**Background**

A rental firm hires out picking equipment to online shops for their busy months. It needs a lifting robot that drives under a 600 x 400 mm Euro tote, takes it off a rack and carries it to a picking station. Units change site often, are handled roughly and are repaired where they stand.

**Goals**

- Carry 30 kg, tote included, and accept a tote that lies 20 mm out of place.
- Drive at 2 m/s with the load lowered, and stop from that within 1.5 m.
- Raise the load through its full travel in 9 s. It must not fall if power or a drive element fails.
- Run 4 hours on a charge at a mean 100 W.
- Weigh at most 56 kg empty, so that two people can lift it.
- Let the hirer's staff change a worn tyre in 15 minutes with hand tools.

**Constraints**

- Racks and stations hold each tote on one tongue that runs lengthwise under its middle, 120 mm wide and 40 mm deep. The tongue's upright stands 100 mm beyond the tote's end.
- The lowest totes have their undersides 540 mm above the floor; stations take them at up to 720 mm. Bays are 550 mm wide.
- The robot turns on the spot within one cell of an 800 mm floor-code grid.
- Floors have joints and dips of up to 3 mm. Air is at -10 to 45 °C.
- Docks give 29.4 V and 15 A through two contacts, 50 mm apart and 62 mm above the floor, behind the robot.
- The area is fenced. A stop button must be in reach at the front and at the rear.
- Volume is 1,000 a year, at a making cost of at most 6,000 euros.
- The maker is a machine builder with its own sheet-metal and machining shop. The tooling budget covers eight moulds and no casting tools.

## Design

**What the tongue, the bay and the load ask for**

1. **Load cases.** The lift raises 30 kg of tote, about 9 kg of tray and top plate, and half of a 9 kg mechanism: 43.5 kg, or 427 N. The laden robot is about 90 kg. The worst lift case is at the bottom of travel. The worst driving case is an emergency stop at 2 m/s.

2. **An open tray.** A full plate would strike the tongue, so two 8 mm aluminium arms stand on four posts with at least 160 mm between them. The seat is 81 mm above the deck. With the tote 20 mm clear of a 40 mm tongue, 21 mm remains, or 18 mm over the deck's screw heads. One arm shape, turned over, serves both sides.

3. **Guides that correct the tote.** Eight moulded guides have ramps that open 24 mm, plus 2.5 mm of play, so they catch a tote 26 mm out of place. Their 57 mm ledges still reach under the tote's foot then.

4. **A round base with two flats.** The base is a 542 mm circle with its wheels in the flats. As it turns, its widest piece, the top cover, sweeps 570 mm; a rectangle as long and as wide would sweep 753 mm. The arms' noses set the turning circle at 748 mm.

**Lifting from a low body**

5. **A two-stage scissor.** I size the rivals at the brief's limits: about 244 mm of travel, from guides that just pass under 540 mm to a tote held 20 mm clear at 720 mm.
   - A single-stage scissor would open its pivots from about 194 to 438 mm. At 60 degrees its links are 506 mm long and its feet 467 mm apart when down. The end bearings add 78 mm, and 545 mm doesn't fit into the 498 mm that the shells leave at that height.
   - A two-section column about 256 mm tall, with 80 mm of overlap, extends only 176 mm. It needs a third section.
   - Two stages of 340 mm links need only 333 mm between the feet. They give 370 mm of travel for 105 mm at the slider.

6. **A screw that pulls the front feet back.** At the bottom the tray rises 2 x 333 / 67 = 9.95 mm for each mm of slider, so the pull is 427 x 9.95 = 4.2 kN. At the top it is 0.8 kN. The rear beam holds both the fixed pivots and the thrust bearings, so this force closes inside the beam and doesn't bend the base plate.

7. **Motor and ratio.** On a 5 mm lead, 4.2 kN is 3.3 N m. Through a 4:1 gearbox and a 2:1 belt, at 80 % efficiency, the motor gives 0.52 of its 0.64 N m. At 3,000 rpm the slider could do 31 mm/s; 28 mm/s raises the tray at 50 mm/s near the top. The controller slows the slider lower down, where the tray would otherwise shoot up.

8. **The brake sits on the screw.** A brake in the motor would hold the load, but not after a belt breaks. An 8 N m spring-applied brake on the screw, once closed, holds 3.3 N m in both cases.

9. **Links and pins.** At the bottom each lower centre pivot carries 2.1 + 1.05 = 3.15 kN. The links are 30 x 8 mm S355. A through shaft here would hit the lift motor when lowered, so each side has a short pin with a screwed flange.

**Keeping the drive tyres on an uneven floor**

10. **Sprung wheels between four castors.** Wheels fixed to the frame would hang free over a dip. Each drive unit sits on a leading arm with 7 mm of droop and 4 mm of rise. Its 79 N spring gives 79 x 184 / 112 = 130 N at the tyre; with the unit's own 44 N the tyre carries about 175 N. A 12 mm shaft joins the arms and resists roll with about 37 N for each mm between the tyres.

11. **Braking.** Each 0.6 N m motor brake gives 6 N m after the 10:1 gearbox, or 80 N at a 75 mm radius. Two stop 90 kg at 1.8 m/s², in 1.13 m. The pivot is 42 mm high and 112 mm behind the axle, so forward braking adds 0.38 of its force to the tyre's load: 205 N, which needs a friction of 0.39. The price is paid in reverse, where 0.55 is needed.

12. **A wheel that comes apart from outside.** The axle runs in two 6005 bearings of its own, so that they, and not the gearbox, carry the wheel load. Tyre and rim come off the hub with six screws.

**Cost, moulds and hard use**

13. **A welded steel frame.** A cast frame would need tools that the budget excludes. Laser-cut floor plate, bulkheads, bridges and rails locate one another with tabs. Dowel holes are drilled after welding, so distortion doesn't move the axles or the lift.

14. **Shared bought parts.** All three axes use 200 W, 60 mm motors, one gearbox size and one type of servo drive. This serves the cost aim and keeps the rental firm's spares few.

15. **Covers.** PC-ABS shells carry the panels. A fabric bellows closes the moving gap above them. EPDM bumpers with switch strips find low obstacles.

16. **Power, stops and cables.** A 25.2 V, 16.5 Ah pack holds 416 Wh. Either stop button or a bumper drops two safety relays, which disable the drives and close the brakes. Looms are tied to the bulkheads. Only one thin flexible cable climbs the links, clipped midway between the pivots, to the tote sensor.

**Making**

- Frame: S235, laser-cut, bent, welded, powder-coated.
- Lift base and top plate: 6061 plate, laser-cut, with rail seats milled so that the rails lie parallel.
- Rockers, beams and blocks: milled 6061, with simple outlines and holes drilled in jigs.
- Hubs, rims and housings: turned 6061. Axles: C45. Lift pins: ground 42CrMo4.
- Seven moulds: two shells, top cover, light bar, tote guide, tyre and bumper. The shells draw along X; holes across the pull are drilled.

**Assembly and service**

1. Weld, drill and coat the frame; fit castors, the wheels' servo drives, computer and sensors.
2. Build the drive units on the bench, set them in, push the shaft through the side rail and pin it.
3. Fit bumpers, boards, battery and looms.
4. Build the lift on its base plate, set it on two dowels and plug it in.
5. Fit shells, cover, bellows, deck and tray.

The battery comes out rearward once the rear shell and its strap are off. Changing the lift belt means removing tray and covers and winding the screw out of the rear beam; I accept that for a rare job.

**Check against the brief**

- 30 kg: met by the lift motor at the bottom, its worst place. An unevenly filled tote loads one side's links more; that is to be tested.
- Tote 20 mm out: caught, up to 26 mm. That it slides home, also when skewed, is to be tested.
- 2 m/s: met; 3,000 rpm gives 2.36 m/s, and the two wheels' rated 6 N m push with 160 N against a rolling drag of about 0.03 x 883 = 26 N.
- Stop in 1.5 m: 1.13 m by calculation, forward and lowered, from a friction of 0.39. That leaves 0.37 / 2 = 0.18 s for relays and brakes to act; to be tested.
- Full lift in 9 s: met, 370 / 50 = 7.4 s.
- Load held: met for lost power and a failed motor, and for a failed gearbox or belt while the brake is closed, 8 against 3.3 N m. Missed for a gearbox or belt that breaks on the move, as only the motor's encoder counts and nothing closes the brake. Missed for the ball screw, its nut, thrust bearings and lock nut, and for the brake and its key, which have no second path. Before release, a second hold that works without the screw must catch the crossbar whenever it runs forward unbidden or too fast, also without power, against 4.2 kN and the shock of the catch. That shock, the hold's room and the bending of the base plate have to be worked out.
- 4 hours: 416 / 100 = 4.2 h with a new pack. Cold or ageing need take only 4 % to miss it, so a larger battery must be fitted, sized by tests of both.
- 56 kg: missed. The pieces add up to about 60 kg. Before release, 4 kg and whatever the second hold and larger battery add must come out of the links, frame and deck plates, and what is left of them must be checked for strength. The model still lacks both and still has the links, frame and deck plates at their full weight.
- Tyre in 15 minutes: to be tested.
- Tongue: met, 20 mm free on each side with the robot on its centre line; the robot may stray by no more than that. The nose reaches 43 of the 100 mm to the upright.
- 540 mm: met, 480 mm lowered. 720 mm: met, the seat reaches 806 mm.
- 550 mm bay: met, 492 mm. 800 mm cell: met, 748 mm.
- 3 mm floor faults: the wheel travel keeps the tyres on the floor. One tyre alone in a 3 mm dip falls to about 175 - 3 x (37 + 5) = 49 N. Braking there needs a friction of 80 / (49 + 30) = 1.0, so it skids; a softer shaft has to be worked out, then grip and ride tested.
- -10 to 45 °C: to be tested. Common lithium-ion cells mustn't be charged below 0 °C, so the pack needs a heater or cells made for it.
- Rough handling, repair on site: not shown; both need a trial.
- Dock contacts: met for place and current, 50 mm apart, 62 mm high and rated 30 A. They lie 13 mm inside the bumper's face, so the buyer must say how far the dock's stand out.
- Stop buttons: one at each end, but 84 mm above the floor and under the tote's edge, out of a standing person's reach. Before release a higher pair must be added, with its cable down the links if it sits on the tray, and its reach tested.
- Eight moulds and no casting tools: met, seven moulds.
- 6,000 euros: not costed; quotes for 1,000 a year are still to be had. Shared motors, laser-cut profiles and the welded frame serve it.

Weak spots:

- The robot is held to 0.5 m/s when raised or reversing. An empty, fully raised stop from that speed may still lift the rear castors by an estimated 3 mm; if tests confirm it, that speed must come down.
- The scanner has no safety rating and nothing looks backward, so the fence is essential.
- The arms reach 63 mm beyond the bumpers at both ends, so a wall meets the arms first. Their ends need switch strips too, which aren't drawn yet.

design.py (build123d, millimetres) builds the pieces and their assembly, and ends with product, the parts list, where each made piece names the folder of its shop programs. Part 1 of 5:

FILE: design.py
"""Lifting tote carrier: two sprung drive wheels, a two-stage scissor lift in a bellows, a two-arm tray.

X is forward, Y left, Z up. The origin lies on the floor between the drive wheels.
"""
import math

from build123d import *


# ---------------------------------------------------------------- Standards
X, Y, Z = Vector(1, 0, 0), Vector(0, 1, 0), Vector(0, 0, 1)
SIDES = (1, -1)  # left and right, or front and rear
PITCH = {3: 0.5, 4: 0.7, 5: 0.8, 6: 1.0, 10: 1.0, 12: 1.0}  # ISO 261; M10 and M12 are fine
CLEAR = {3: 3.4, 4: 4.5, 5: 5.5, 6: 6.6, 12: 12.5}  # ISO 273, medium; M12 is closer
WASHER = {5: (5.3, 15, 2), 6: (6.4, 12, 1.6)}  # DIN 7349 and ISO 7089
WELD_NUT_PILOT, WELD_NUT_H = 8, 5  # DIN 929 M6
LEAD_IN = 0.5
PRESS, LINK_PRESS, RUNNING, PILOT_PLAY = 0.04, 0.025, 0.03, 0.04  # on the shaft's diameter; the lighter press fit is for steel eyes
DOWEL_D, DOWEL_L, DOWEL_HOLE = 5, 12, 8  # ISO 2338
DOWEL_SLIP, DOWEL_FREE, DOWEL_SLOT = 5.1, 5.2, 2  # a dowel is tight in one piece; the other has one of these holes, or a slot so much longer
BUFFER_D, BUFFER_TIP, BUFFER_H, BUFFER_STUD = 20, 14, 20, 6
BUSH_L, BUSH_FLANGE = 9, 1

# ---------------------------------------------------------------- Skin
WALL, DRAFT, RIM_DRAFT = 3, 1, 0.5
SHELL_R, SHELL_W, SHELL_Z0, SHELL_Z1, SHELL_BLEND, SEAM = 271, 243.5, 52.5, 191.5, 12, 4
COLLAR_R, COLLAR_PAD_X = 252, 248
FRONT_SHOULDER, REAR_SHOULDER = (160, 175), (128, 160)
CHEEK_X = 104
ARCH_R = 81
SIDE_SCREW_X, SIDE_SCREW_Z, TOP_SCREW_Z = 89, 60, 183
POCKET_ANGLE, POCKET_R, POCKET_Z, POCKET_H = 39, 250, 84, 42
FRONT_POCKETS, REAR_POCKETS = [(-1, -26, 33)], [(s, -26, 52) for s in SIDES]  # the side, and the ends along the floor
BUTTON_HOLE, STOP_PLATE_T = 16.5, 0.5
# The pocket's side, and the place along it: stop; at the rear also power, reset, brake release and a capped port
FRONT_BUTTONS, REAR_BUTTONS = [(-1, 0)], [(-1, 25), (1, -13), (1, 12), (-1, -13), (1, 37)]
WINDOW_W, WINDOW_H, WINDOW_Z, WINDOW_X = 80, 46, 84, 261
LIGHT_W, LIGHT_H, LIGHT_Z, LIGHT_SEAT_X, LIGHT_FLANGE, LIGHT_SCREW_Y = 116, 9, 135, 252, 2, 66
VENTS, VENT_ROWS, VENT_H = ((65, 28), (118, 40), (173, 40)), (148, 153), 2.4  # middle and width across the robot
CHARGE_W, CHARGE_Z0, CHARGE_Z1 = 100, 57, 67
BUMPER_R, BUMPER_W, BUMPER_Z0, BUMPER_H, BUMPER_X0, BUMPER_ARC = 280, 247.2, 23, 29.5, 64, 58
CLAMP_W, CLAMP_T, CLAMP_X0, CLAMP_SCREW_IN, CLAMP_SCREW_X, CLAMP_ANGLES = 17, 2, 78, 11, 88, (12, 23, 47)
BARB_NECK, BARB_D, BARB_L, BARB_HOLE, BARB_Z, BARB_ANGLES = 3.6, 5.2, 6, 3.8, 50.5, (12, 34, 54)
STRIP_T, STRIP_H, STRIP_Z, STRIP_RIB, STRIP_GAP = 3, 14, 31, 4, 1
COVER_R, COVER_W, COVER_Z0, COVER_H = 285, 246, 192, 13
GUARD_T, GUARD_Z = 1.8, 2  # a rib in the cover keeps fingers from passing over the shells' collar
OPENING_R, OPENING_X, OPENING_Y = 240, 222, 188
BELLOWS_R, BELLOWS_W, FOLDS, FOLD_DEPTH, FABRIC = 281, 244, 15, 28, 0.6
CUFF_W, LOWER_FRAME_T, UPPER_FRAME_T = 18, 2, 4
DECK_R, DECK_W, DECK_Z, DECK_T = 282, 246, 401, 4
BELLOWS_Z0 = COVER_Z0 + COVER_H + LOWER_FRAME_T
BELLOWS_Z1 = DECK_Z - UPPER_FRAME_T

# ---------------------------------------------------------------- Tray and tote
POST, POST_X, POST_Y = 25, 130, 200
ARM_Z, ARM_T, ARM_X, ARM_Y, SPIN_R = 464, 8, 343, 244, 374
ARM_TIP_Y, ARM_INNER_Y, ARM_KNEES, ARM_HEEL = 80, 144, (165, 258), (242, 128)
POST_H = ARM_Z - DECK_Z - DECK_T
GUIDE_W, GUIDE_H, GUIDE_BACK, GUIDE_LEDGE, GUIDE_SEAT, GUIDE_SCREWS = 22, 58, 38, 57, 14, (-9, -42)
GUIDE_MOUTH, GUIDE_THROAT, GUIDE_KNEE, GUIDE_STEEP = 24, 27, 38, 20  # the ramp's lower part leans only so far, so that a skewed tote is turned and doesn't wedge
TOTE_L, TOTE_W, TOTE_H, TOTE_PLAY = 600, 400, 280, 2.5  # Euro container
SIDE_GUIDES_X, END_GUIDE_Y, GUIDE_HOLE = (0, -207), 110, 4.8
SEAT_Z = ARM_Z + ARM_T + GUIDE_SEAT
# x, y and the way that its back points, on the left arm
GUIDES = [(x, TOTE_W / 2 + TOTE_PLAY, Y) for x in SIDE_GUIDES_X] + [(s * (TOTE_L / 2 + TOTE_PLAY), END_GUIDE_Y, X * s) for s in SIDES]
TOTE_SENSOR_X, TOTE_SENSOR_Y, TOTE_SENSOR_Z, TOTE_SENSOR_L = 50, -172, 378, 30

# ---------------------------------------------------------------- Wheels; sizes along the axle are from the robot's middle
WHEEL_R, RIM_R, WHEEL_Y0, WHEEL_Y1 = 75, 66, 206, 246
RIM_GROOVES, RIM_GROOVE_W, RIM_GROOVE_DEPTH = (210, 219, 230), 4, 1.5
RIM_KEYS, RIM_KEY_D, RIM_KEY_DEPTH, RIM_KEY_Y = 12, 4, 3, 241
HUB_PILOT_R, RIM_SCREW_R, HUB_SCREW_R, HUB_DOWEL_R, HUB_DOWEL_ANGLE, WHEEL_TURN = 45, 55, 24, 22, -60, 3
HUB_R, HUB_Y0, HUB_Y1, HEAD_SINK = 61, 230, 238, 5
AXLE_D, AXLE_Y0, AXLE_FLANGE_R, AXLE_FLANGE_Y, AXLE_BORE_Y = 25, 197, 30, 231, 226
WHEEL_BEARING, WHEEL_BEARING_Y = (25, 47, 12), 201  # 6005
HOUSING_R, HOUSING_FLANGE_R, HOUSING_FLANGE_T, HOUSING_SPIGOT = 29, 41, 6, 2.5
HOUSING_FLOAT = 0.4  # the spigot is loose: the gearbox's shaft centres axle and housing before their screws are tightened
ROCKER_Y0, ROCKER_T, ROCKER_HEAD, ROCKER_TOP, ROCKER_NOSE_R, ROCKER_END, ROCKER_TAIL = 174, 24, 38, 42, 11, 85, (60, 80)
ROCKER_POCKET, ROCKER_POCKET_R, ROCKER_POCKET_DEPTH = 62, 6.5, 18  # the gearbox is sunk into the rocker, which leaves the camera room between the motors
ROCKER_PIVOT_X, ROCKER_PIVOT_Z = -112, 42  # behind the axle, so that braking adds 0.38 of its force to the tyre's load
ROCKER_SPRING_X, ROCKER_BUFFER_X, ROCKER_POST_HOLE = 72, 52, 15
ROCKER_SWING = (-3.7, 2)  # 7 mm of droop and 4 mm of bump at the tyre
ROCKER_EYE = (ROCKER_PIVOT_X, ROCKER_PIVOT_Z - WHEEL_R)
ROCKER_Y, GEARBOX_Y = ROCKER_Y0 + ROCKER_T / 2, ROCKER_Y0 + ROCKER_POCKET_DEPTH
ROCKER_BLOCK_L, ROCKER_BLOCK_W, ROCKER_BLOCK_SCREWS, ROCKER_BLOCK_DOWELS = 38, 26, ((-13, 7), (13, 19)), ((-13, 19), (13, 7))
ROCKER_GAP = BUSH_FLANGE + 0.3  # between block and rocker
SHAFT_PIN_PITCH, PUNCH_HOLE, SHAFT_WAY = 12, 7, 13  # the rockers' shaft comes in through the rail, its pins through the floor plate
SHAFT_PINS_Y = [s * ROCKER_Y + k * SHAFT_PIN_PITCH / 2 for s in SIDES for k in SIDES]
SPRING_OD, SPRING_WIRE, SPRING_COILS, SPRING_FITTED, SPRING_FREE = 22, 2, 11, 52, 95  # 79 N; with the drive unit's weight the tyre carries 175 N
FLANGE, FLANGE_PILOT, FLANGE_PCD, SHAFT_D, SHAFT_L, MOTOR_SHAFT_L = 60, 50, 70, 14, 33, 30  # 60 mm servo flange
GEARBOX_L, GEARBOX_ADAPTER, WHEEL_MOTOR_L, LIFT_MOTOR_L, WHEEL_RATIO, LIFT_RATIO = 72, 28, 96, 76, 10, 4
MOTOR_POWER_OUT, MOTOR_ENCODER_OUT = 24, 12  # from the flange and from the tail
SUN_COLLAR_D, SUN_COLLAR_Z, SUN_SCREW = 36, (4 - GEARBOX_L, 14 - GEARBOX_L), (11.5, 4.5, 9 - GEARBOX_L)  # the gearbox's slit input collar
SHAFT_KEY, SHAFT_KEY_AT, SCREW_KEY = (5, 22), 19, (4, 16)  # DIN 6885 width and length

# ---------------------------------------------------------------- Chassis
STEEL, FLOOR_Z = 4, 25
FLOOR_TOP, BUMPER_FOOT = FLOOR_Z + STEEL, FLOOR_Z - BUMPER_Z0
RAIL_R, RAIL_T, RAIL_X0, RAIL_ARC, RAIL_CORNER, RAIL_H, RAIL_EAR = 267, 4, 80, 60, 15, 27, (20, 38)
RAIL_W = SHELL_W - WALL
STRIP_LEAD_ANGLE, STRIP_LEAD_HOLE, STRIP_SLEEVE = 50, 16, 6
BULKHEAD_X, BULKHEAD_Y, BULKHEAD_EAR_Y, BULKHEAD_EAR_X, BULKHEAD_Z = 88, 170, (142, 194), 122, 102
BULKHEAD_GUSSET_Z = (108, 124)  # the ear widens above the rocker's way
TENON_W, TENON_H, TENON_PLAY, BULKHEAD_TENON_Y, BRIDGE_TENON_Y, RAIL_TENON_X = 16, 3, 0.2, 100, 72, 96  # they place the frame's pieces for welding
TIE_TABS, TIE_TAB_W, TIE_TAB_X, TIE_TAB_Z = (118, 133), 8, 68, 116
TIE_SLOTS = (0, -24)
CASTOR_RING, CASTOR_ANGLE, CASTOR_H, CASTOR_R, CASTOR_TRAIL, CASTOR_HOLES, CASTOR_WELL = 214, 35, 64, 25, 18, 48, 91
CASTOR_ANGLES = (CASTOR_ANGLE, -CASTOR_ANGLE, 180 - CASTOR_ANGLE, 180 + CASTOR_ANGLE)
BRIDGE_T, BRIDGE_X, BRIDGE_LEG_Y, BRIDGE_NOTCH, BRIDGE_LOBE, BRIDGE_WAIST = 5, 228, 114, (203, 56), (181, 167), (140, 142)
BRIDGE_TOP = CASTOR_H + BRIDGE_T
BATTERY_L, BATTERY_W, BATTERY_H, BATTERY_SOCKET_X, BATTERY_SOCKET_Z = 125, 200, 64, -100, 120
PAD_X, PAD_L, PAD_W, PAD_T, MAT_L, MAT_W, MAT_T = -196, 30, 160, 7, 110, 204, 1
BATTERY_Z = BRIDGE_TOP + MAT_T
STRAP_T, STRAP_H, STRAP_Z, STRAP_SCREW_Y = 2, 26, 93, 116  # it comes off above the charge wires
UNIT_W, UNIT_L, UNIT_H, UNIT_X, UNIT_Y, UNIT_SCREW = 52, 112, 26, 60, 83, (-8, 51)  # drives and computer
LIFT_UNIT = (-42, 86)  # the lift's drive rides on the lift base
CAMERA, CAMERA_H, CAMERA_Z, CAMERA_HOLES, CAMERA_WELL, CAMERA_SOCKET_Z = 40, 34, 88, 28, 66, 15
BRACKET_T, CAMERA_BRACKET_X, CAMERA_BRACKET_W, CAMERA_FOOT_X = 2, 58, 38, 72
SCANNER, SCANNER_X, SCANNER_Z, SCANNER_BASE_H, SCANNER_H = 50, 234, 40, 36, 68
SCANNER_HOLES, SCANNER_HOLE_Z, SCANNER_FOOT = 36, 16, (14, 31)
CHARGE_X, CHARGE_SCREW_Y, CHARGE_BACK, CHARGE_FACE, CHARGE_STUD = -243, 40, -248, -265, 26
CONTACT_NUT_H, RING_T = 3.2, 0.8  # each ring terminal lies between two nuts
CHARGE_POLES = [(s * CHARGE_W / 4, (CHARGE_Z0 + CHARGE_Z1) / 2) for s in SIDES]
RESISTOR_X, RESISTOR_L, RESISTOR_W, RESISTOR_H, RESISTOR_FOOT_T = 160, 66, 48, 26, 4  # on the floor plate, with the steel bridge between it and the boards
RESISTOR_FEET, DRIVER_HOLE = (18.5, 17.5), 10
BOARD_L, BOARD_W, BOARD_T, BOARD_X, BOARD_Y, BOARD_EDGE, BOARD_STANDOFF = 102, 122, 1.6, 149, 63, 4.5, 8
BOARD_WING, BOARD_STUD = 28, 4  # the power board's wing carries the brakes' converter; the standoffs' studs end above the castors' plates
BOARD_Z = BRIDGE_TOP + BOARD_STANDOFF
LIGHT_BOARD_W, LIGHT_BOARD_SPAN = 142, (-21, 6)
LINK_PINS = ["POWER_ON", "VBRAKE", "STOP_A", "CHAIN_A", "STOP_B", "CHAIN_B", "RELEASE_SW",
             "MAIN_A", "MAIN_B", "CHARGE", "MOT_SENSE", "MID_SENSE", "DOCK_SENSE", "BUMP_F"]
BUS_PINS = ["+24V", "GND", "CANH", "CANL", "STO_A", "STO_B", "VBRAKE", "RELEASE"]
SUPPLY_PINS, FRONT_STOP_PINS, LIGHT_PINS = ["+24V", "GND", "+24VB", "DUMP_SENSE"], ["+24V", "STOP_A", "+24V", "STOP_B"], ["VSENSOR", "LAMP"]
REAR_STOP_PINS, BUTTON_PINS = ["COOL_A", "CHAIN_A", "STOP_B", "CHAIN_B", "+24V", "RELEASE_SW"], ["POWER_ON", "GND", "+24V", "RESET"]
SCANNER_PINS = ["VSENSOR", "GND", "RS485_A", "RS485_B", "FIELD_A", "FIELD_B"]

# ---------------------------------------------------------------- Lift
STROKE, RAISED = 370, 50
BASE_Z, BASE_T, BASE_R, BASE_X, BASE_Y, BASE_HOLE = 141, 8, 246, 242, 204, 8
BASE_TOP = BASE_Z + BASE_T
PLATE_T, PLATE_R, PLATE_X, PLATE_Y = 6, 236, 200, 184
PLATE_Z = DECK_Z - PLATE_T
LINK_L, LINK_W, LINK_T, LINK_BORE, PIN_D = 340, 30, 8, 14, 12
SHIM, SIDE_PLAY, END_PLAY = 1, 0.1, 0.2  # shims are picked to suit the plate's thickness
FLANGE_GAP = BUSH_FLANGE + SIDE_PLAY
PIN_COLLAR_D, PIN_COLLAR_T = 18, 2  # a pressed pin goes home on its collar
BLOCK_GAP = FLANGE_GAP + PIN_COLLAR_T
CENTRE_FLANGE_D, CENTRE_FLANGE_T, CENTRE_SCREW_R = 44, 5, 16
INNER_Y = 131  # inner faces of the links
OUTER_Y = INNER_Y + LINK_T + FLANGE_GAP
STUB_GRIP, STUB_HOLE, PIN_TAIL, CROSS_SHAFT_D = 20, 24, 3.2, 18
FIXED_X, LOWER_RISE, UPPER_DROP = -166, 32, 30
LOWER_Z, UPPER_Z = BASE_TOP + LOWER_RISE, PLATE_Z - UPPER_DROP
STACK = UPPER_Z - LOWER_Z
LINK_ANGLE = math.degrees(math.asin(STACK / 2 / LINK_L))
SLIDER_X, SLIDER_DOWN_X, SLIDER_UP_X = (FIXED_X + math.sqrt(LINK_L**2 - (h / 2) ** 2) for h in (STACK, STACK - RAISED, STACK - RAISED + STROKE))
GUIDE_RAIL_L, GUIDE_RAIL_X, GUIDE_RAIL_Y, GUIDE_RAIL_SINK = 150, 114, 105, 1
GUIDE_RAIL_W, GUIDE_RAIL_HOLES, CARRIAGE_H, CARRIAGE_HOLES = 15, (-60, -20, 20, 60), 16, (20, 25)  # miniature rail 15
CARRIAGE_RISE = CARRIAGE_H - GUIDE_RAIL_SINK
BEAM_T, BEAM_TOP, BEAM_BELLY, BEAM_BOSS_Y, BUFFER_Y, SLIDE_BLOCK_H = 30, 15, 28, 48, 30, 32
BEAM_BOSS = (STACK - RAISED - CROSS_SHAFT_D) / 2 - BUFFER_H  # the lowered scissor rests with its knee shafts on buffers
BEAM_SCREWS_Y, BEAM_DOWEL_Y = (-96, -36, 36, 96), 66
SCREW_D, SCREW_LEAD, SCREW_JOURNAL, SCREW_END, THREAD_X0 = 16, 5, 12, 10, -54
NUT_D, NUT_PCD, NUT_FLANGE_T, NUT_ANGLES = 28, 38, 10, (0, 45, 135, 180, 225, 315)  # DIN 69051 nut
NUT_BORE = 28.6  # the nut floats in the crossbar and finds the screw's axis before its flange is tightened
THRUST_BEARING, END_BEARING = (10, 30, 9), (10, 26, 8)  # 7200 and 6000
CAP, CAP_T, CAP_HOLES = 46, 4, 34
THRUST_PROUD = 0.2  # the cap clamps the outer rings before it meets the beam
THRUST_X = FIXED_X - BEAM_T / 2 - THRUST_PROUD
END_BLOCK_X = SLIDER_DOWN_X + BEAM_T / 2 + 2 * NUT_FLANGE_T
END_BLOCK_T, END_BLOCK_Y, END_SCREW_Y, END_DOWEL_Y = 16, 52, 42, 26
STOP_BLOCK_X = SLIDER_UP_X - BEAM_T / 2 - BUFFER_H
STOP_BLOCK_L, STOP_BLOCK_W, STOP_BLOCK_TOP, STOP_NOTCH = 36, 104, 12, 22
STOP_HORN, STOP_SQUEEZE = 10, 1  # two square horns catch the crossbar once it has squeezed the buffers so far
STOP_HORN_L = BUFFER_H - STOP_SQUEEZE
MOTOR_PLATE_X, MOTOR_PLATE_T, MOTOR_PLATE_SCREWS_Y, MOTOR_PLATE_DOWEL, BELT_ADJUST = -111, 12, (-121, -49, 49), (-7, 29), 3
BELT_PITCH, BELT_W, BELT_TEETH, SMALL_TEETH, LARGE_TEETH, BELT_X, MOTOR_Y = 5, 15, 65, 20, 40, -134, -86  # HTD 5M
PULLEY_HUB, PULLEY_FLANGE, PULLEY_FACE = 7, 1.5, 17
LARGE_HUB_Z = -(PULLEY_FACE + PULLEY_HUB) / 2
SMALL_HUB_Z = LARGE_HUB_Z - PULLEY_FLANGE
BRAKE_D, BRAKE_L, BRAKE_PCD, BRAKE_ANGLES, BRAKE_KEY_AT, BRAKE_SINK = 103, 50, 90, (90, 210, 330), 17, 1.5
BRAKE_BOSS, BRAKE_BOSS_Y, BRAKE_BOSS_BORE = 23, -53.5, 44  # it holds the brake ahead of the battery
BRAKE_X, BRAKE_SEAT_D = MOTOR_PLATE_X + BRAKE_BOSS - BRAKE_SINK, BRAKE_D + 0.1
UPPER_BLOCK_W, UPPER_BLOCK_SCREWS = 40, ((-8, 8), (8, 32))
SWITCH_Y, SWITCH_H, SWITCH_HOLES = -68, 13, ((14, -5), (14, 5))
SWITCH_EARLY = 2  # the crossbar's edge trips a switch so far before each end; the encoder counts the rest
SHELL_BRACKET_T, SHELL_BRACKET_W, SHELL_BRACKET_SCREW = 4, 32, (230, 8)
PILLAR_H, CLIP_STANDOFF, CLIP_LEGS = 50, 15, 2.6
AERIAL, AERIAL_H = (-42, 194), 4  # at the base's edge, behind the plastic shell
BASE_CLIPS, PLATE_CLIPS = ((-84, -167), (70, -167)), ((-84, -156), (0, -156))
# x0, x1, y0, y1: large pulley, brake, under the motor, left loom, sensor cable, switch cables
BASE_WINDOWS = ((-146, -124, -22, 22), (-90, -30, -45, 45), (-72, 39, -140, -62), (-90, -4, 114, 150), (126, 150, -166, -126), (90, 140, -86, -52))
SUMP, SUMP_DEPTH = (34, 196, -28, 28), 4  # a pocket under the ball screw keeps its grease off the boards
PLATE_WINDOWS = ((-135, 165, -80, 80),)


# ---------------------------------------------------------------- Hole patterns
def four(x, y, about=(0, 0)):
    return [(about[0] + a * x, about[1] + b * y) for a in SIDES for b in SIDES]


def polar(r, angles):
    return [(r * math.cos(math.radians(a)), r * math.sin(math.radians(a))) for a in angles]


FLANGE_HOLES = polar(FLANGE_PCD / 2, range(45, 360, 90))
RIM_HOLES, HUB_HOLES, HUB_DOWEL = polar(RIM_SCREW_R, range(30, 360, 60)), polar(HUB_SCREW_R, (0, 120, 240)), polar(HUB_DOWEL_R, [HUB_DOWEL_ANGLE])
NUT_HOLES, BRAKE_HOLES = polar(NUT_PCD / 2, NUT_ANGLES), polar(BRAKE_PCD / 2, BRAKE_ANGLES)
CAP_SCREWS, CAMERA_SCREWS = four(CAP_HOLES / 2, CAP_HOLES / 2), four(CAMERA_HOLES / 2, CAMERA_HOLES / 2)
CARRIAGE_SCREWS = four(CARRIAGE_HOLES[0] / 2, CARRIAGE_HOLES[1] / 2)
CASTORS, POSTS, BASE_SCREWS = polar(CASTOR_RING, CASTOR_ANGLES), four(POST_X, POST_Y), four(110, 182)
CASTOR_SCREWS = [(x + u, y + v) for (x, y), a in zip(CASTORS, CASTOR_ANGLES) for u, v in polar(CASTOR_HOLES / math.sqrt(2), range(a + 45, a + 360, 90))]
UNIT_SCREWS = [(x, y + s * UNIT_SCREW[1]) for x, y in four(UNIT_X + UNIT_SCREW[0], UNIT_Y)[:3] for s in SIDES]
LIFT_UNIT_SCREWS = [(LIFT_UNIT[0] + s * UNIT_SCREW[1], LIFT_UNIT[1] + UNIT_SCREW[0]) for s in SIDES]
CAMERA_FEET = four(CAMERA_FOOT_X, 11)
SCANNER_FEET = [(SCANNER_X - SCANNER / 2 + SCANNER_FOOT[0], s * SCANNER_FOOT[1]) for s in SIDES]
CHARGE_SCREWS = [(CHARGE_X, s * CHARGE_SCREW_Y) for s in SIDES]
RESISTOR_SCREWS = four(*RESISTOR_FEET, (RESISTOR_X, 0))
ROCKER_BLOCK_Y = [ROCKER_Y0 - ROCKER_GAP - ROCKER_BLOCK_W, ROCKER_GAP - ROCKER_Y0]
ROCKER_BLOCK_FEET, FLOOR_DOWELS = ([(ROCKER_PIVOT_X + x, y0 + y) for y0 in ROCKER_BLOCK_Y for x, y in pair] for pair in (ROCKER_BLOCK_SCREWS, ROCKER_BLOCK_DOWELS))
EAR_DOWELS = [(s * 110, s * 164) for s in SIDES]
CLAMP_HOLES = [(x, s * y) for x, y in [*polar(RAIL_R - CLAMP_SCREW_IN, CLAMP_ANGLES), (CLAMP_SCREW_X, RAIL_W - CLAMP_SCREW_IN - CLAMP_SCREW_X * math.tan(math.radians(DRAFT)))] for s in SIDES]
CLAMP_SCREWS = [(s * x, s * y) for s in SIDES for x, y in CLAMP_HOLES]
FLOOR_THREADS = UNIT_SCREWS + CAMERA_FEET + SCANNER_FEET + CHARGE_SCREWS + CLAMP_SCREWS + RESISTOR_SCREWS
CENTRE_SCREWS = polar(CENTRE_SCREW_R, (0, 180))
BOARD_HOLES = four(BOARD_L / 2 - BOARD_EDGE, BOARD_W / 2 - BOARD_EDGE)
BOARD_SCREWS = [(BOARD_X + x, s * BOARD_Y + y) for s in SIDES for x, y in BOARD_HOLES]
PILLARS = four(75, 197) + four(232, 45)
RAIL_SCREWS = [(GUIDE_RAIL_X + x, s * GUIDE_RAIL_Y) for s in SIDES for x in GUIDE_RAIL_HOLES]
STOP_SCREWS = four(11, 34, (-STOP_BLOCK_L / 2, 0))
DRIVE_FEET = ([(FIXED_X, y) for y in BEAM_SCREWS_Y] + [(MOTOR_PLATE_X - MOTOR_PLATE_T / 2, y) for y in MOTOR_PLATE_SCREWS_Y]
              + [(END_BLOCK_X + END_BLOCK_T / 2, s * END_SCREW_Y) for s in SIDES]
              + [(STOP_BLOCK_X + x, y) for x, y in STOP_SCREWS])
BUFFER_PAIR = [(0, s * BUFFER_Y) for s in SIDES]
# Rear beam, motor plate and end block each stand on a dowel in a hole, and one in a slot
BASE_DOWELS, BASE_SLOTS = ([(FIXED_X, s * BEAM_DOWEL_Y), (MOTOR_PLATE_X + MOTOR_PLATE_DOWEL[0], s * MOTOR_PLATE_DOWEL[1]), (END_BLOCK_X + END_BLOCK_T / 2, s * END_DOWEL_Y)] for s in SIDES)
SWITCHES = [(x - s * (BEAM_T / 2 - SWITCH_EARLY), s) for x, s in ((SLIDER_DOWN_X, -1), (SLIDER_UP_X, 1))]  # the sensing face, and the way to its cable
SWITCH_SCREWS = [(x + s * u, SWITCH_Y + v) for x, s in SWITCHES for u, v in SWITCH_HOLES]
SHELL_BRACKET_FEET = four(*SHELL_BRACKET_SCREW)
UPPER_BLOCK_FEET = [(FIXED_X + s * x, s * (OUTER_Y - BLOCK_GAP - UPPER_BLOCK_W + y)) for s in SIDES for x, y in UPPER_BLOCK_SCREWS]
DECK_SCREWS = four(182, 60) + four(110, 135)
FRAME_SCREWS = four(60, BELLOWS_W - FOLD_DEPTH + 6) + polar(BELLOWS_R - FOLD_DEPTH + 6, (-45, -15, 15, 45, 135, 165, 195, 225))


# ---------------------------------------------------------------- Features
CUT, KEEP = Mode.SUBTRACT, Mode.INTERSECT
STANDING = (Align.CENTER, Align.CENTER, Align.MIN)


def slope(degrees):
    return math.tan(math.radians(degrees))


def at(point, z=Z, x=None):
    """The place at a point whose Z and X axes point those ways."""
    return Location(Plane(origin=point, z_dir=z, x_dir=x))


def level(points, z):
    return [(x, y, z) for x, y in points]


def block(x0, x1, y0, y1, z0, z1, mode=Mode.ADD):
    with Locations(((x0 + x1) / 2, (y0 + y1) / 2, (z0 + z1) / 2)):
        Box(abs(x1 - x0), abs(y1 - y0), abs(z1 - z0), mode=mode)


def rods(points, way, d, length, mode=Mode.ADD):
    with Locations(*[at(p, way) for p in points]):
        Cylinder(d / 2, length, align=STANDING, mode=mode)


def cones(points, way, d0, d1, length, mode=Mode.ADD):
    with Locations(*[at(p, way) for p in points]):
        Cone(d0 / 2, d1 / 2, length, align=STANDING, mode=mode)


def disc(d, z0, z1, mode=Mode.ADD):
    rods([(0, 0, z0)], Z, d, z1 - z0, mode)


def holes(points, way, d, depth):
    rods(points, way, d, depth, CUT)


def seats(points, way, d, depth):
    """Reamed or bored holes with a lead-in."""
    holes(points, way, d, depth)
    cones(points, way, d + 2 * LEAD_IN, d, LEAD_IN, CUT)


def drill_points(points, way, d, depth):
    """What the drill leaves under a blind reamed hole."""
    cones([Vector(p) + way * depth for p in points], way, d - 0.2, 0, 0.3 * (d - 0.2), CUT)


def tapped(points, way, d, depth):
    """Blind threads; the core hole runs three pitches further."""
    holes(points, way, d, depth)
    holes(points, way, d - PITCH[d], depth + 3 * PITCH[d])


def outline(points, radius=0):
    """A polygon; a third number on a point is its own corner radius."""
    with BuildSketch() as sketch:
        with BuildLine():
            Polyline([p[:2] for p in points], close=True)
        make_face()
        for p in points:
            if r := p[2] if len(p) > 2 else radius:
                fillet(sketch.vertices().sort_by_distance((*p[:2], 0))[0], r)
    face = sketch.face()
    return face if face.normal_at().Z > 0 else -face


def window(x0, x1, y0, y1, radius):
    return outline([(x0, y0), (x1, y0), (x1, y1), (x0, y1)], radius)


def prism(shape, z0, z1, plane=Plane.XY, mode=Mode.ADD):
    extrude(plane.offset(z0) * shape, amount=z1 - z0, dir=plane.z_dir, mode=mode)


def hexagon(across, z0, z1, mode=Mode.ADD):
    prism(outline(polar(across / math.sqrt(3), range(0, 360, 60))), z0, z1, mode=mode)


def turned(outside, inside=None, mode=Mode.ADD):
    """Revolves about Z; both profiles are (radius, z) with z rising."""
    inside = inside or [(0, outside[0][1]), (0, outside[-1][1])]
    revolve(Plane.XZ * outline([*outside, *inside[::-1]]), Axis.Z, mode=mode)


def folded(points, t):
    """The section of a sheet that lies to the left of a path with square corners, bent at a radius of t."""
    ways = [(Vector(b) - Vector(a)).normalized() for a, b in zip(points, points[1:])]
    near, far = [], []
    for p, a, b in zip(points, [ways[0], *ways], [*ways, ways[-1]]):
        turn = round(a.cross(b).Z)
        q = Vector(p) + Z.cross(a + b if turn else a) * t
        near.append((*p, {0: 0, 1: 2 * t, -1: t}[turn]))
        far.append((q.X, q.Y, {0: 0, 1: t, -1: 2 * t}[turn]))
    return outline(near + far[::-1])


def plan(r, y, corner, x=None):
    """The robot's plan: a circle with flats at the sides, and at the ends if x is given."""
    with BuildSketch() as sketch:
        with Locations(Rot(0, 0, 90)):
            Circle(r)
        Rectangle(2 * (x or r + 1), 2 * y, mode=KEEP)
        fillet(sketch.vertices(), corner)
    return sketch.face()


def half_plan(r, w, corner, x0, arc):
    """The front half of the plan, with its flats drafted like the shells'."""
    (ax, ay), = polar(r, [arc])
    kx = ax - (w - ax * slope(DRAFT) - ay) / (1 / slope(arc) - slope(DRAFT))
    side = [(x0, w - x0 * slope(DRAFT)), (kx, w - kx * slope(DRAFT)), (ax, ay)]
    with BuildSketch() as sketch:
        with BuildLine():
            FilletPolyline(side, radius=corner)
            ThreePointArc((ax, ay), (r, 0), (ax, -ay))
            FilletPolyline([(x, -y) for x, y in side[::-1]], radius=corner)
            Line((x0, -side[0][1]), side[0])
        make_face()
    return sketch.face()


def rail_plan(out=0, x0=0):
    return half_plan(RAIL_R + out, RAIL_W + out, RAIL_CORNER + out, x0, RAIL_ARC)


def funnel(x0, x1, y, z, w, h, radius, degrees, mode):
    """A rounded rectangle at x0 that widens toward x1 by a draft angle."""
    grow = abs(x1 - x0) * slope(degrees)
    loft([Plane.YZ.offset(x) * window(y - w / 2 - g, y + w / 2 + g, z - h / 2 - g, z + h / 2 + g, radius + g) for x, g in ((x0, 0), (x1, grow))], mode=mode)


def side_screw(side):
    """The point on the front shell's flat where its screw bears, and the way out."""
    return Vector(SIDE_SCREW_X, side * (SHELL_W - SIDE_SCREW_X * slope(DRAFT)), SIDE_SCREW_Z), Vector(slope(DRAFT), side, 0).normalized()


def pocket_plane(side):
    """The floor of a button pocket in the front half: Z points out, X toward the wheel."""
    (c, s), = polar(1, [POCKET_ANGLE])
    return Plane(origin=(POCKET_R * c, side * POCKET_R * s, POCKET_Z), z_dir=(c, side * s, 0), x_dir=(-s, side * c, 0))


# ---------------------------------------------------------------- Skin
def shell_body(shoulder, inset, cheek=False):
    """The solid half of the base inside a skin that lies inset under the outer one."""
    low, high = shoulder
    drop = inset * math.tan(math.atan2(SHELL_R - COLLAR_R, high - low) / 2)
    far, w = SHELL_R + 30, SHELL_W - inset
    with BuildPart() as body:
        turned([(SHELL_R - inset, 0), (SHELL_R - inset, low - drop, 2 * SHELL_BLEND - inset), (COLLAR_R - inset, high - drop, 8 + inset), (COLLAR_R - inset, 250)])
        prism(outline([(-20, -w - 20 * slope(DRAFT)), (far, -w + far * slope(DRAFT)), (far, w - far * slope(DRAFT)), (-20, w + 20 * slope(DRAFT))]), -1, 251, mode=KEEP)
        flats = [f for f in body.faces().filter_by(GeomType.PLANE) if abs(f.normal_at().Y) > 0.9]
        fillet([e for f in flats for e in f.edges() if e.center().X > 30 and 1 < e.center().Z < 249], SHELL_BLEND - inset)
        if cheek:  # the flat stays upright past the shoulder, and ends in a step
            x = CHEEK_X - inset
            prism(outline([(0, -w), (x, -w + x * slope(DRAFT), 6 - inset), (x, w - x * slope(DRAFT), 6 - inset), (0, w)]), 0, 250)
        rise = far * slope(RIM_DRAFT)
        prism(outline([(SEAM / 2, SHELL_Z0), (far, SHELL_Z0 + rise), (far, SHELL_Z1 - rise), (SEAM / 2, SHELL_Z1)]), -far, far, Plane.XZ, KEEP)
    return body.part


def pocket_body(side, u0, u1, grow):
    """A button pocket; its wall toward the robot's middle leans so that the mould draws along X."""
    h, deep = POCKET_H / 2 + grow, 30 + grow
    lean, flare, floor = deep * slope(POCKET_ANGLE + 4), deep * slope(4), pocket_plane(side).offset(-grow)
    with BuildPart() as body:
        loft([floor * window(u0 - grow / 2, u1 + grow, -h, h, 3 + grow),
              floor.offset(deep) * window(u0 - grow / 2 - lean, u1 + grow + flare, -h - flare, h + flare, 3 + grow)])
    return body.part


def shell_skin(shoulder, pockets, inset, cheek=False):
    with BuildPart() as body:
        add(shell_body(shoulder, inset, cheek))
        for pocket in pockets:
            add(pocket_body(*pocket, inset), mode=CUT)
    return body.part


def shell_fixings():
    """Half a wheel arch on each side, and a screw in the collar."""
    holes([(0, -SHELL_R, WHEEL_R)], Y, 2 * ARCH_R, 2 * SHELL_R)
    cones([(COLLAR_PAD_X, 0, TOP_SCREW_Z)], X, 9, 10, 2)
    holes([(COLLAR_R, 0, TOP_SCREW_Z)], -X, CLEAR[4], 2 * WALL)


def shell_drillings(buttons):
    """Point, way out and diameter of the holes across the mould's pull: a screw beside each arch, and the buttons."""
    return [(*side_screw(s), CLEAR[4]) for s in SIDES] + [(pocket_plane(s).from_local_coords((u, 0, 0)), pocket_plane(s).z_dir, BUTTON_HOLE) for s, u in buttons]


def drilled_shell(moulding, buttons):
    with BuildPart() as shell:
        add(moulding)
        for point, out, d in shell_drillings(buttons):
            holes([point + out], -out, d, 2 * WALL)
    return shell.part


def scanner_window():
    with BuildPart() as opening:
        funnel(WINDOW_X - 1, SHELL_R + 1, 0, WINDOW_Z, WINDOW_W, WINDOW_H, 3, 3, Mode.ADD)
    return opening.part


def front_moulding():
    with BuildPart() as vents:
        for y, w in VENTS:
            x = math.sqrt((SHELL_R - 2 * WALL) ** 2 - (y + w / 2) ** 2)
            for side in SIDES:
                for z in VENT_ROWS:
                    funnel(x, x + 50, side * y, z, w, VENT_H - 0.6, 0.7, 0.6, Mode.ADD)
    with BuildPart() as room:
        add(shell_skin(FRONT_SHOULDER, FRONT_POCKETS, WALL))
        funnel(WINDOW_X, SHELL_R, 0, WINDOW_Z, WINDOW_W + 4.4, WINDOW_H + 4.4, 5.2, 3, CUT)  # lip round the scanner's window
        cones([(LIGHT_SEAT_X, s * LIGHT_SCREW_Y, LIGHT_Z) for s in SIDES], X, 6.5, 7.1, 15, CUT)  # bosses for the light bar
    with BuildPart() as shell:
        add(shell_skin(FRONT_SHOULDER, FRONT_POCKETS, 0))
        add(room.part, mode=CUT)
        shell_fixings()
        add(scanner_window(), mode=CUT)
        funnel(LIGHT_SEAT_X, SHELL_R + 1, 0, LIGHT_Z, LIGHT_W + 0.6, LIGHT_H + 0.6, 3.3, 1, CUT)
        holes([(LIGHT_SEAT_X, s * LIGHT_SCREW_Y, LIGHT_Z) for s in SIDES], X, 2.3, 7)
        add(vents.part, mode=CUT)
    return shell.part


def rear_moulding():
    with BuildPart() as shell:
        add(shell_skin(REAR_SHOULDER, REAR_POCKETS, 0, cheek=True))
        add(shell_skin(REAR_SHOULDER, REAR_POCKETS, WALL, cheek=True), mode=CUT)
        shell_fixings()
        funnel(COLLAR_R, SHELL_R + 1, 0, SHELL_Z0, CHARGE_W + 3, 2 * (CHARGE_Z1 + 1 - SHELL_Z0), 2, 2, CUT)  # for the charge contacts
    return shell.part


def make_front_shell():
    return drilled_shell(front_moulding(), FRONT_BUTTONS)


def make_rear_shell():
    return drilled_shell(rear_moulding(), REAR_BUTTONS)


def make_light_bar():
    """X = 0 is the face that seats on the shell's bosses."""
    reach = SHELL_R + 1 - LIGHT_SEAT_X
    with BuildPart() as hollow:
        funnel(-LIGHT_FLANGE - 1, reach, 0, 0, LIGHT_W - 3.6, LIGHT_H - 3.6, 1.2, -1, Mode.ADD)
        rods([(-LIGHT_SEAT_X, 0, -LIGHT_H)], Z, 2 * (SHELL_R - 1), 2 * LIGHT_H, KEEP)
    with BuildPart() as bar:
        funnel(0, reach + 1, 0, 0, LIGHT_W, LIGHT_H, 3, -1, Mode.ADD)
        rods([(-LIGHT_SEAT_X, 0, -LIGHT_H)], Z, 2 * (SHELL_R + 1), 2 * LIGHT_H, KEEP)
        prism(window(-LIGHT_BOARD_W / 2, LIGHT_BOARD_W / 2, -6, 6, 2), -LIGHT_FLANGE, 0, Plane.YZ)
        add(hollow.part, mode=CUT)
        holes([(0, s * LIGHT_SCREW_Y, 0) for s in SIDES], -X, CLEAR[3], LIGHT_FLANGE)
    return bar.part


def clamp_band(z0, z1, out=0):
    """The band under the floor plate's edge in which the bumper's foot is clamped."""
    with BuildPart() as band:
        prism(rail_plan(out, CLAMP_X0), z0, z1)
        prism(half_plan(RAIL_R - CLAMP_W, RAIL_W - CLAMP_W, RAIL_CORNER, 0, RAIL_ARC), z0, z1, mode=CUT)
        holes(level(CASTORS[:2], z0), Z, CASTOR_WELL, z1 - z0)
    return band.part


def barbs():
    """Where the studs of the bumper's upper lip pass the front rail, and the way in."""
    return [(Vector(RAIL_R * x, RAIL_R * s * y, BARB_Z), Vector(-x, -s * y, 0)) for x, y in polar(1, BARB_ANGLES) for s in SIDES]


def with_clamp_holes(blank, t):
    with BuildPart() as piece:
        add(blank)
        holes(level(CLAMP_HOLES, 0), Z, CLEAR[4], t)
    return piece.part


def make_bumper_clamp():
    return with_clamp_holes(clamp_band(0, CLAMP_T), CLAMP_T)


def make_bumper():
    return with_clamp_holes(bumper_moulding(), BUMPER_FOOT)


def bumper_moulding():
    """Its foot is screwed under the floor plate; barbed studs button its upper lip to the rail."""
    rib = STRIP_Z + (STRIP_H - STRIP_RIB) / 2 - BUMPER_Z0
    with BuildPart() as web:
        block(0, BUMPER_R, -BUMPER_W, BUMPER_W, rib, rib + STRIP_RIB)
        prism(rail_plan(STRIP_T + STRIP_GAP), 0, BUMPER_H, mode=CUT)
    with BuildPart() as room:  # for the switch strip, less the rib that presses it
        prism(half_plan(BUMPER_R - 4, BUMPER_W - 3, 36, 0, BUMPER_ARC), 4, BUMPER_H - 4)
        add(web.part, mode=CUT)
    with BuildPart() as bumper:
        prism(half_plan(BUMPER_R, BUMPER_W, 40, BUMPER_X0, BUMPER_ARC), 0, BUMPER_H)
        fillet([e for e in bumper.edges().filter_by(Plane.XY) if e.center().X > BUMPER_X0 + 1], 5)
        prism(rail_plan(), -1, BUMPER_H + 1, mode=CUT)
        add(room.part, mode=CUT)
        add(clamp_band(0, BUMPER_FOOT, 1))
        for point, way in barbs():
            root = point - Z * BUMPER_Z0
            rods([root - way], way, BARB_NECK, RAIL_T + 2)
            cones([root + way * (RAIL_T + 0.1)], way, BARB_D, 2, BARB_L)
        holes([(0, -BUMPER_R, WHEEL_R - BUMPER_Z0)], Y, 2 * ARCH_R, 2 * BUMPER_R)
    return bumper.part


def make_switch_strip():
    with BuildPart() as strip:
        prism(rail_plan(STRIP_T, RAIL_X0 + 8), 0, STRIP_H)
        prism(rail_plan(), 0, STRIP_H, mode=CUT)
        point, way = strip_lead()
        rods([point - way - Z * STRIP_Z], way, 6, STRIP_SLEEVE + 1)  # moulded sleeve that takes the lead through the rail
    return strip.part


def lift_opening():
    return plan(OPENING_R, OPENING_Y, 20, OPENING_X)


def cover_body(inset):
    h = COVER_H - inset
    with BuildPart() as body:
        loft([Pos(0, 0, z) * plan(COVER_R - d, COVER_W - d, 50 - d) for z, d in ((0, inset), (h, inset + h * slope(2)))], ruled=True)
        fillet(body.edges().group_by(Axis.Z)[-1], 8 - inset)
    return body.part


def make_top_cover():
    foot, lean = BASE_TOP + PILLAR_H - COVER_Z0, (COVER_H - GUARD_Z) * slope(DRAFT)
    with BuildPart() as room:
        add(cover_body(WALL))
        turned([(COLLAR_R, GUARD_Z), (COLLAR_R + lean, COVER_H)], [(COLLAR_R - GUARD_T, GUARD_Z), (COLLAR_R - GUARD_T - lean, COVER_H)], CUT)
    with BuildPart() as cover:
        add(cover_body(0))
        add(room.part, mode=CUT)
        prism(lift_opening(), 0, COVER_H + 1, mode=CUT)
        cones(level(PILLARS, foot), Z, 10, 10.4, COVER_H - foot - 1)
        holes(level(PILLARS, 0), Z, 5.5, COVER_H)
    return cover.part


def fold_line(inset):
    return plan(BELLOWS_R - inset, BELLOWS_W - inset, 50 - inset)


def make_bellows():
    """Sewn from coated fabric, with a flat cuff at each end; it breathes through the open base."""
    h, across = BELLOWS_Z1 - BELLOWS_Z0, 3
    creases = [(FABRIC + k * (h - 2 * FABRIC) / (2 * FOLDS), 0 if k % 2 else FOLD_DEPTH) for k in range(2 * FOLDS + 1)]
    cuff, bore = FOLD_DEPTH + across - CUFF_W, FOLD_DEPTH + across
    outside = [(0, cuff), (FABRIC, cuff), *creases, (h - FABRIC, cuff), (h, cuff)]
    inside = [(0, bore), *[(z, d + across) for z, d in creases], (h, bore)]
    rings = [Pos(0, 0, z) * fold_line(d).outer_wire() for z, d in outside + inside[::-1]]
    with BuildPart() as bellows:
        add(Solid(Shell([Face.make_surface_from_curves(a, b) for low, high in zip(rings, rings[1:] + rings[:1]) for a, b in zip(low.edges(), high.edges())])).fix())
    return bellows.part


def make_lower_frame():
    with BuildPart() as frame:
        prism(fold_line(FOLD_DEPTH + 3 - CUFF_W), 0, LOWER_FRAME_T)
        prism(lift_opening(), 0, LOWER_FRAME_T, mode=CUT)
        holes(level(PILLARS, 0), Z, 5, LOWER_FRAME_T)
    return frame.part


def make_upper_frame():
    with BuildPart() as frame:
        prism(fold_line(FOLD_DEPTH + 3 - CUFF_W), 0, UPPER_FRAME_T)
        prism(fold_line(FOLD_DEPTH + 3), 0, UPPER_FRAME_T, mode=CUT)
        holes(level(FRAME_SCREWS, 0), Z, 4, UPPER_FRAME_T)
    return frame.part


# ---------------------------------------------------------------- Tray and tote
def make_deck():
    with BuildPart() as deck:
        prism(plan(DECK_R, DECK_W, 10), 0, DECK_T)
        holes(level(POSTS, 0), Z, CLEAR[6], DECK_T)
        holes(level(DECK_SCREWS, 0), Z, CLEAR[5], DECK_T)
        holes(level(FRAME_SCREWS, 0), Z, CLEAR[4], DECK_T)
        holes([(TOTE_SENSOR_X, TOTE_SENSOR_Y, 0)], Z, 22, DECK_T)
    return deck.part


def make_tray_post():
    with BuildPart() as post:
        Box(POST, POST, POST_H, align=STANDING)
        tapped([(0, 0, 0)], Z, 6, 14)
        tapped([(0, 0, POST_H)], -Z, 6, 14)
    return post.part


def guide_screws():
    return [(x + u * way.X, y + u * way.Y) for x, y, way in GUIDES for u in GUIDE_SCREWS]


def make_tray_arm():
    """The left arm; turned over it is the right one. Its nose follows the spin circle."""
    near, far = ARM_KNEES
    shape = outline([(ARM_X, ARM_TIP_Y), (ARM_X, ARM_Y, 0), (-ARM_HEEL[0], ARM_Y), (-ARM_X, ARM_HEEL[1]), (-ARM_X, ARM_TIP_Y),
                     (-far, ARM_TIP_Y, 30), (-near, ARM_INNER_Y, 60), (near, ARM_INNER_Y, 60), (far, ARM_TIP_Y, 30)], 12)
    with BuildPart() as arm:
        prism(shape, 0, ARM_T)
        disc(2 * SPIN_R, 0, ARM_T, KEEP)
        fillet([e for e in arm.edges().filter_by(Axis.Z) if math.hypot(e.center().X, e.center().Y) > SPIN_R - 1], 60)
        holes([(s * POST_X, POST_Y, 0) for s in SIDES], Z, CLEAR[6], ARM_T)
        holes(level(guide_screws(), 0), Z, GUIDE_HOLE, ARM_T)
        holes([(TOTE_SENSOR_X, -TOTE_SENSOR_Y, 0)], Z, 20, ARM_T)  # the tote sensor looks through
    return arm.part


def guide_body(inset):
    lean, low = slope(DRAFT), -1 if inset else 0
    back, toe, w, top, seat = GUIDE_BACK - inset, inset - GUIDE_LEDGE, GUIDE_W / 2 - inset, GUIDE_H - inset, GUIDE_SEAT - inset
    r, knee = 3.5 - inset, (GUIDE_KNEE - GUIDE_THROAT) * slope(GUIDE_STEEP)
    with BuildPart() as body:
        prism(outline([(toe, low, 0), (back, low, 0), (back - top * lean, top), (GUIDE_MOUTH + inset / 2, top),
                       (inset + knee, GUIDE_KNEE - inset / 2), (inset + 0.3, GUIDE_THROAT - inset / 4), (inset, seat, 1 + inset), (toe + seat * lean, seat)], r), -GUIDE_W, GUIDE_W, Plane.XZ)
        prism(outline([(-w - lean, -1), (w + lean, -1), (w - 70 * lean, 70), (-w + 70 * lean, 70)]), toe - 1, back + 1, Plane.YZ, KEEP)
    return body.part

def make_tote_guide():
    """A ledge for the tote's foot and a ramp that leads it in; X = 0 is the face beside the tote."""
    with BuildPart() as hollow:
        add(guide_body(2.5))
        cones([(x, 0, -1) for x in GUIDE_SCREWS], Z, 8.4, 8.8, GUIDE_SEAT, CUT)
    with BuildPart() as guide:
        add(guide_body(0))
        add(hollow.part, mode=CUT)
        cones([(x, 0, 0) for x in GUIDE_SCREWS], Z, 3.4, 3.15, GUIDE_SEAT - 2.2, CUT)
    return guide.part


def make_tote():
    x, y, inset, rib, foot, post, post_top = TOTE_L / 2, TOTE_W / 2, 17, 3, 13, 43, 182
    belts = (foot, 38, 239, TOTE_H - rib)
    with BuildPart() as corners:  # closed corner posts, and a corner rib above each
        prism(outline([(x - post, y - post), (x, y - post), (x, y, 8), (x - post, y)]), foot, post_top)
        prism(outline([(x - 2, y - 4), (x - 4, y - 2), (x - 24, y - 22), (x - 22, y - 24)]), post_top, TOTE_H)
        holes([(x - 26, y, 154)], -Y, 9, 14)
        holes([(x, y - 32, 154)], -X, 9, 14)
        mirror(about=Plane.XZ)
        mirror(about=Plane.YZ)
    with BuildPart() as tote:
        prism(window(inset - x, x - inset, inset - y, y - inset, 6), 0, TOTE_H)
        extrude([Pos(0, 0, z) * window(-x, x, -y, y, 8) for z in belts], amount=rib)
        for along_x, along_y, spans in (((173, x - post), (112, y - post), [(foot, TOTE_H)]), ((0, 82), (0, 56), [belts[:2], belts[2:]])):
            for z0, z1 in spans:
                with Locations(*{(s * u, 0, z0) for u in along_x for s in SIDES}):
                    Box(rib, TOTE_W, z1 - z0, align=STANDING)
                with Locations(*{(0, s * v, z0) for v in along_y for s in SIDES}):
                    Box(TOTE_L, rib, z1 - z0, align=STANDING)
        add(corners.part)
        prism(window(inset + rib - x, x - inset - rib, inset + rib - y, y - inset - rib, 3), 4, TOTE_H, mode=CUT)
    return tote.part


# ---------------------------------------------------------------- Chassis
def tenons(x, y, along_x, along_y, z0, play=0, mode=Mode.ADD):
    """A pair of tabs under a piece of the frame, or with play their slots in the floor plate."""
    with Locations(*[(x, s * y, z0) for s in SIDES]):
        Box(along_x + play, along_y + play, STEEL, align=STANDING, mode=mode)


BULKHEAD_TENONS = (BULKHEAD_X + STEEL / 2, BULKHEAD_TENON_Y, STEEL, TENON_W)
BRIDGE_TENONS = (BRIDGE_X - BRIDGE_T / 2, BRIDGE_TENON_Y, BRIDGE_T, TENON_W)


def wall_tenons(x0, play=0, mode=Mode.ADD):
    """The pair of tabs on a bridge's inner edge, or with play their slots in the bulkhead."""
    with Locations(*[(x0 + STEEL / 2, s * BULKHEAD_TENON_Y, CASTOR_H + BRIDGE_T / 2) for s in SIDES]):
        Box(STEEL, TENON_W + play, BRIDGE_T + play, mode=mode)


def make_floor_plate():
    with BuildPart() as notches:  # for the tabs under the rail's straight ends
        tenons(RAIL_TENON_X, RAIL_W, TENON_W, 4 * RAIL_T, 0, TENON_PLAY)
        prism(rail_plan(-RAIL_T), 0, STEEL, mode=CUT)
    with BuildPart() as floor:
        prism(rail_plan(), 0, STEEL)
        for pair in (BULKHEAD_TENONS, BRIDGE_TENONS):
            tenons(*pair, 0, TENON_PLAY, CUT)
        add(notches.part, mode=CUT)
        mirror(about=Plane.YZ)
        for s in SIDES:  # wheel wells
            well = [(74, 260), (74, WHEEL_Y0 - 4), (ROCKER_HEAD, WHEEL_Y0 - 4), (ROCKER_HEAD, ROCKER_Y0 - 3)]
            prism(outline([(k * x, s * y) for k in SIDES for x, y in well[::k]], 5), 0, STEEL, mode=CUT)
        holes(level(CASTORS, 0), Z, CASTOR_WELL, STEEL)
        holes([(0, 0, 0)], Z, CAMERA_WELL, STEEL)
        holes(level(ROCKER_BLOCK_FEET + [(ROCKER_SPRING_X, s * ROCKER_Y) for s in SIDES], 0), Z, CLEAR[6], STEEL)
        holes([(ROCKER_BUFFER_X, s * ROCKER_Y, 0) for s in SIDES], Z, 6, STEEL)
        holes([(ROCKER_PIVOT_X, y, 0) for y in SHAFT_PINS_Y], Z, PUNCH_HOLE, STEEL)
        holes(level(FLOOR_THREADS, 0), Z, 4, STEEL)
        holes(level(FLOOR_DOWELS, 0), Z, DOWEL_SLIP, STEEL)
    return floor.part


def make_bulkhead():
    """Its ears carry the lift; the cables are tied to its tabs."""
    x0, x1, (y0, y1), (z0, z1) = BULKHEAD_X, BULKHEAD_X + STEEL, BULKHEAD_EAR_Y, BULKHEAD_GUSSET_Z
    with BuildPart() as wall:
        block(x0, x1, -BULKHEAD_Y, BULKHEAD_Y, FLOOR_TOP, BULKHEAD_Z)
        for s in SIDES:
            prism(folded([(BULKHEAD_EAR_X, BASE_Z), (x0, BASE_Z), (x0, FLOOR_TOP)], STEEL), *sorted((s * y0, s * y1)), Plane.XZ)
        for s in SIDES:
            prism(outline([(s * BULKHEAD_Y, 0), (s * y1, 0), (s * y1, z1), (s * BULKHEAD_Y, z0, 6)]), x0, x1, Plane.YZ, CUT)
        tenons(*BULKHEAD_TENONS, FLOOR_TOP - TENON_H)
        wall_tenons(x0, TENON_PLAY, CUT)
        for y in [s * y for y in TIE_TABS for s in SIDES]:
            prism(folded([(x1, FLOOR_TOP), (x1, TIE_TAB_Z), (TIE_TAB_X, TIE_TAB_Z)], STEEL), -y - TIE_TAB_W / 2, -y + TIE_TAB_W / 2, Plane.XZ)
        for y in TIE_SLOTS:
            prism(window(y - 4, y + 4, BULKHEAD_Z - 11, BULKHEAD_Z - 6, 1.5), x0, x1, Plane.YZ, CUT)
        holes([(x0, s * STRAP_SCREW_Y, STRAP_Z) for s in SIDES], X, 4, STEEL)
        holes([(x, y, BASE_Z) for x, y in BASE_SCREWS if x > 0], -Z, WELD_NUT_PILOT, STEEL)
        holes(level(EAR_DOWELS[:1], BASE_Z), -Z, DOWEL_FREE, STEEL)
    return wall.part


def make_castor_bridge():
    """Each castor stands between the bulkhead and a leg; the scanner or the charge plate stands between the legs."""
    x0, bend, (notch_x, notch_y) = BULKHEAD_X + STEEL, BRIDGE_X - 2 * BRIDGE_T, BRIDGE_NOTCH
    half = [(notch_x, notch_y, 5), (bend, notch_y), (bend, BRIDGE_LEG_Y), (*BRIDGE_LOBE, 8), (*BRIDGE_WAIST, 20), (x0, BRIDGE_WAIST[1])]
    with BuildPart() as bridge:
        prism(outline(half + [(x, -y, *r) for x, y, *r in half[::-1]]), CASTOR_H, BRIDGE_TOP)
        for s in SIDES:
            prism(folded([(BRIDGE_X, FLOOR_TOP), (BRIDGE_X, BRIDGE_TOP), (notch_x, BRIDGE_TOP)], BRIDGE_T), *sorted((s * notch_y, s * BRIDGE_LEG_Y)), Plane.XZ)
        tenons(*BRIDGE_TENONS, FLOOR_TOP - TENON_H)
        wall_tenons(x0 - TENON_H)
        holes([(x, y, CASTOR_H) for x, y in CASTOR_SCREWS if x > 0], Z, 5, BRIDGE_T)
        holes(level(BOARD_SCREWS, CASTOR_H), Z, 3, BRIDGE_T)
        holes(level(RESISTOR_SCREWS, CASTOR_H), Z, DRIVER_HOLE, BRIDGE_T)
    return bridge.part


def strip_lead():
    """Where the switch strip's lead passes the front rail, and the way in."""
    (x, y), = polar(1, [STRIP_LEAD_ANGLE])
    return Vector(RAIL_R * x, RAIL_R * y, STRIP_Z + STRIP_H / 2 + 2), Vector(-x, -y, 0)


def shaft_way():
    """Where the line of the rockers' shaft meets the outside of the rail, once that is turned to the rear."""
    return Vector(-ROCKER_PIVOT_X, -RAIL_W - ROCKER_PIVOT_X * slope(DRAFT), ROCKER_PIVOT_Z)


def rail_blank():
    with BuildPart() as rail:
        prism(rail_plan(0, RAIL_X0), FLOOR_TOP - TENON_H, FLOOR_TOP + RAIL_EAR[1])
        prism(rail_plan(-RAIL_T), 0, BASE_Z, mode=CUT)
        block(RAIL_X0 + RAIL_EAR[0], SHELL_R, -SHELL_R, SHELL_R, FLOOR_TOP + RAIL_H, BASE_Z, CUT)
        for x0, x1 in ((0, RAIL_TENON_X - TENON_W / 2), (RAIL_TENON_X + TENON_W / 2, SHELL_R)):
            block(x0, x1, -SHELL_R, SHELL_R, 0, FLOOR_TOP, CUT)
    return rail.part


def make_bumper_rail():
    with BuildPart() as rail:
        add(rail_blank())
        for side in SIDES:
            point, out = side_screw(side)
            holes([point], -out, 4, 3 * RAIL_T)
        point, way = strip_lead()
        holes([point - way], way, STRIP_LEAD_HOLE, 2 * RAIL_T)
        holes([shaft_way() - Y], Y, SHAFT_WAY, 2 * RAIL_T)
        for point, way in barbs():
            holes([point - way], way, BARB_HOLE, 2 * RAIL_T)
    return rail.part


def make_battery_strap():
    """X = 0 lies on the bulkhead."""
    x, y, end = -BATTERY_L - PAD_T, BATTERY_W / 2 + 0.5, STRAP_SCREW_Y + 10
    with BuildPart() as strap:
        prism(folded([(0, -end), (0, -y), (x, -y), (x, y), (0, y), (0, end)], STRAP_T), -STRAP_H / 2, STRAP_H / 2)
        holes([(0, s * STRAP_SCREW_Y, 0) for s in SIDES], -X, CLEAR[5], STRAP_T)
    return strap.part


def make_camera_bracket():
    h, x, toe = CAMERA_Z + CAMERA_H - FLOOR_TOP, CAMERA_BRACKET_X, CAMERA_FOOT_X + 8
    with BuildPart() as bracket:
        prism(folded([(-toe, 0), (-x, 0), (-x, h), (x, h), (x, 0), (toe, 0)], BRACKET_T), -CAMERA_BRACKET_W / 2, CAMERA_BRACKET_W / 2, Plane.XZ)
        holes(level(CAMERA_FEET, 0), Z, CLEAR[5], BRACKET_T)
        holes(level(CAMERA_SCREWS, h), Z, CLEAR[3], BRACKET_T)
    return bracket.part
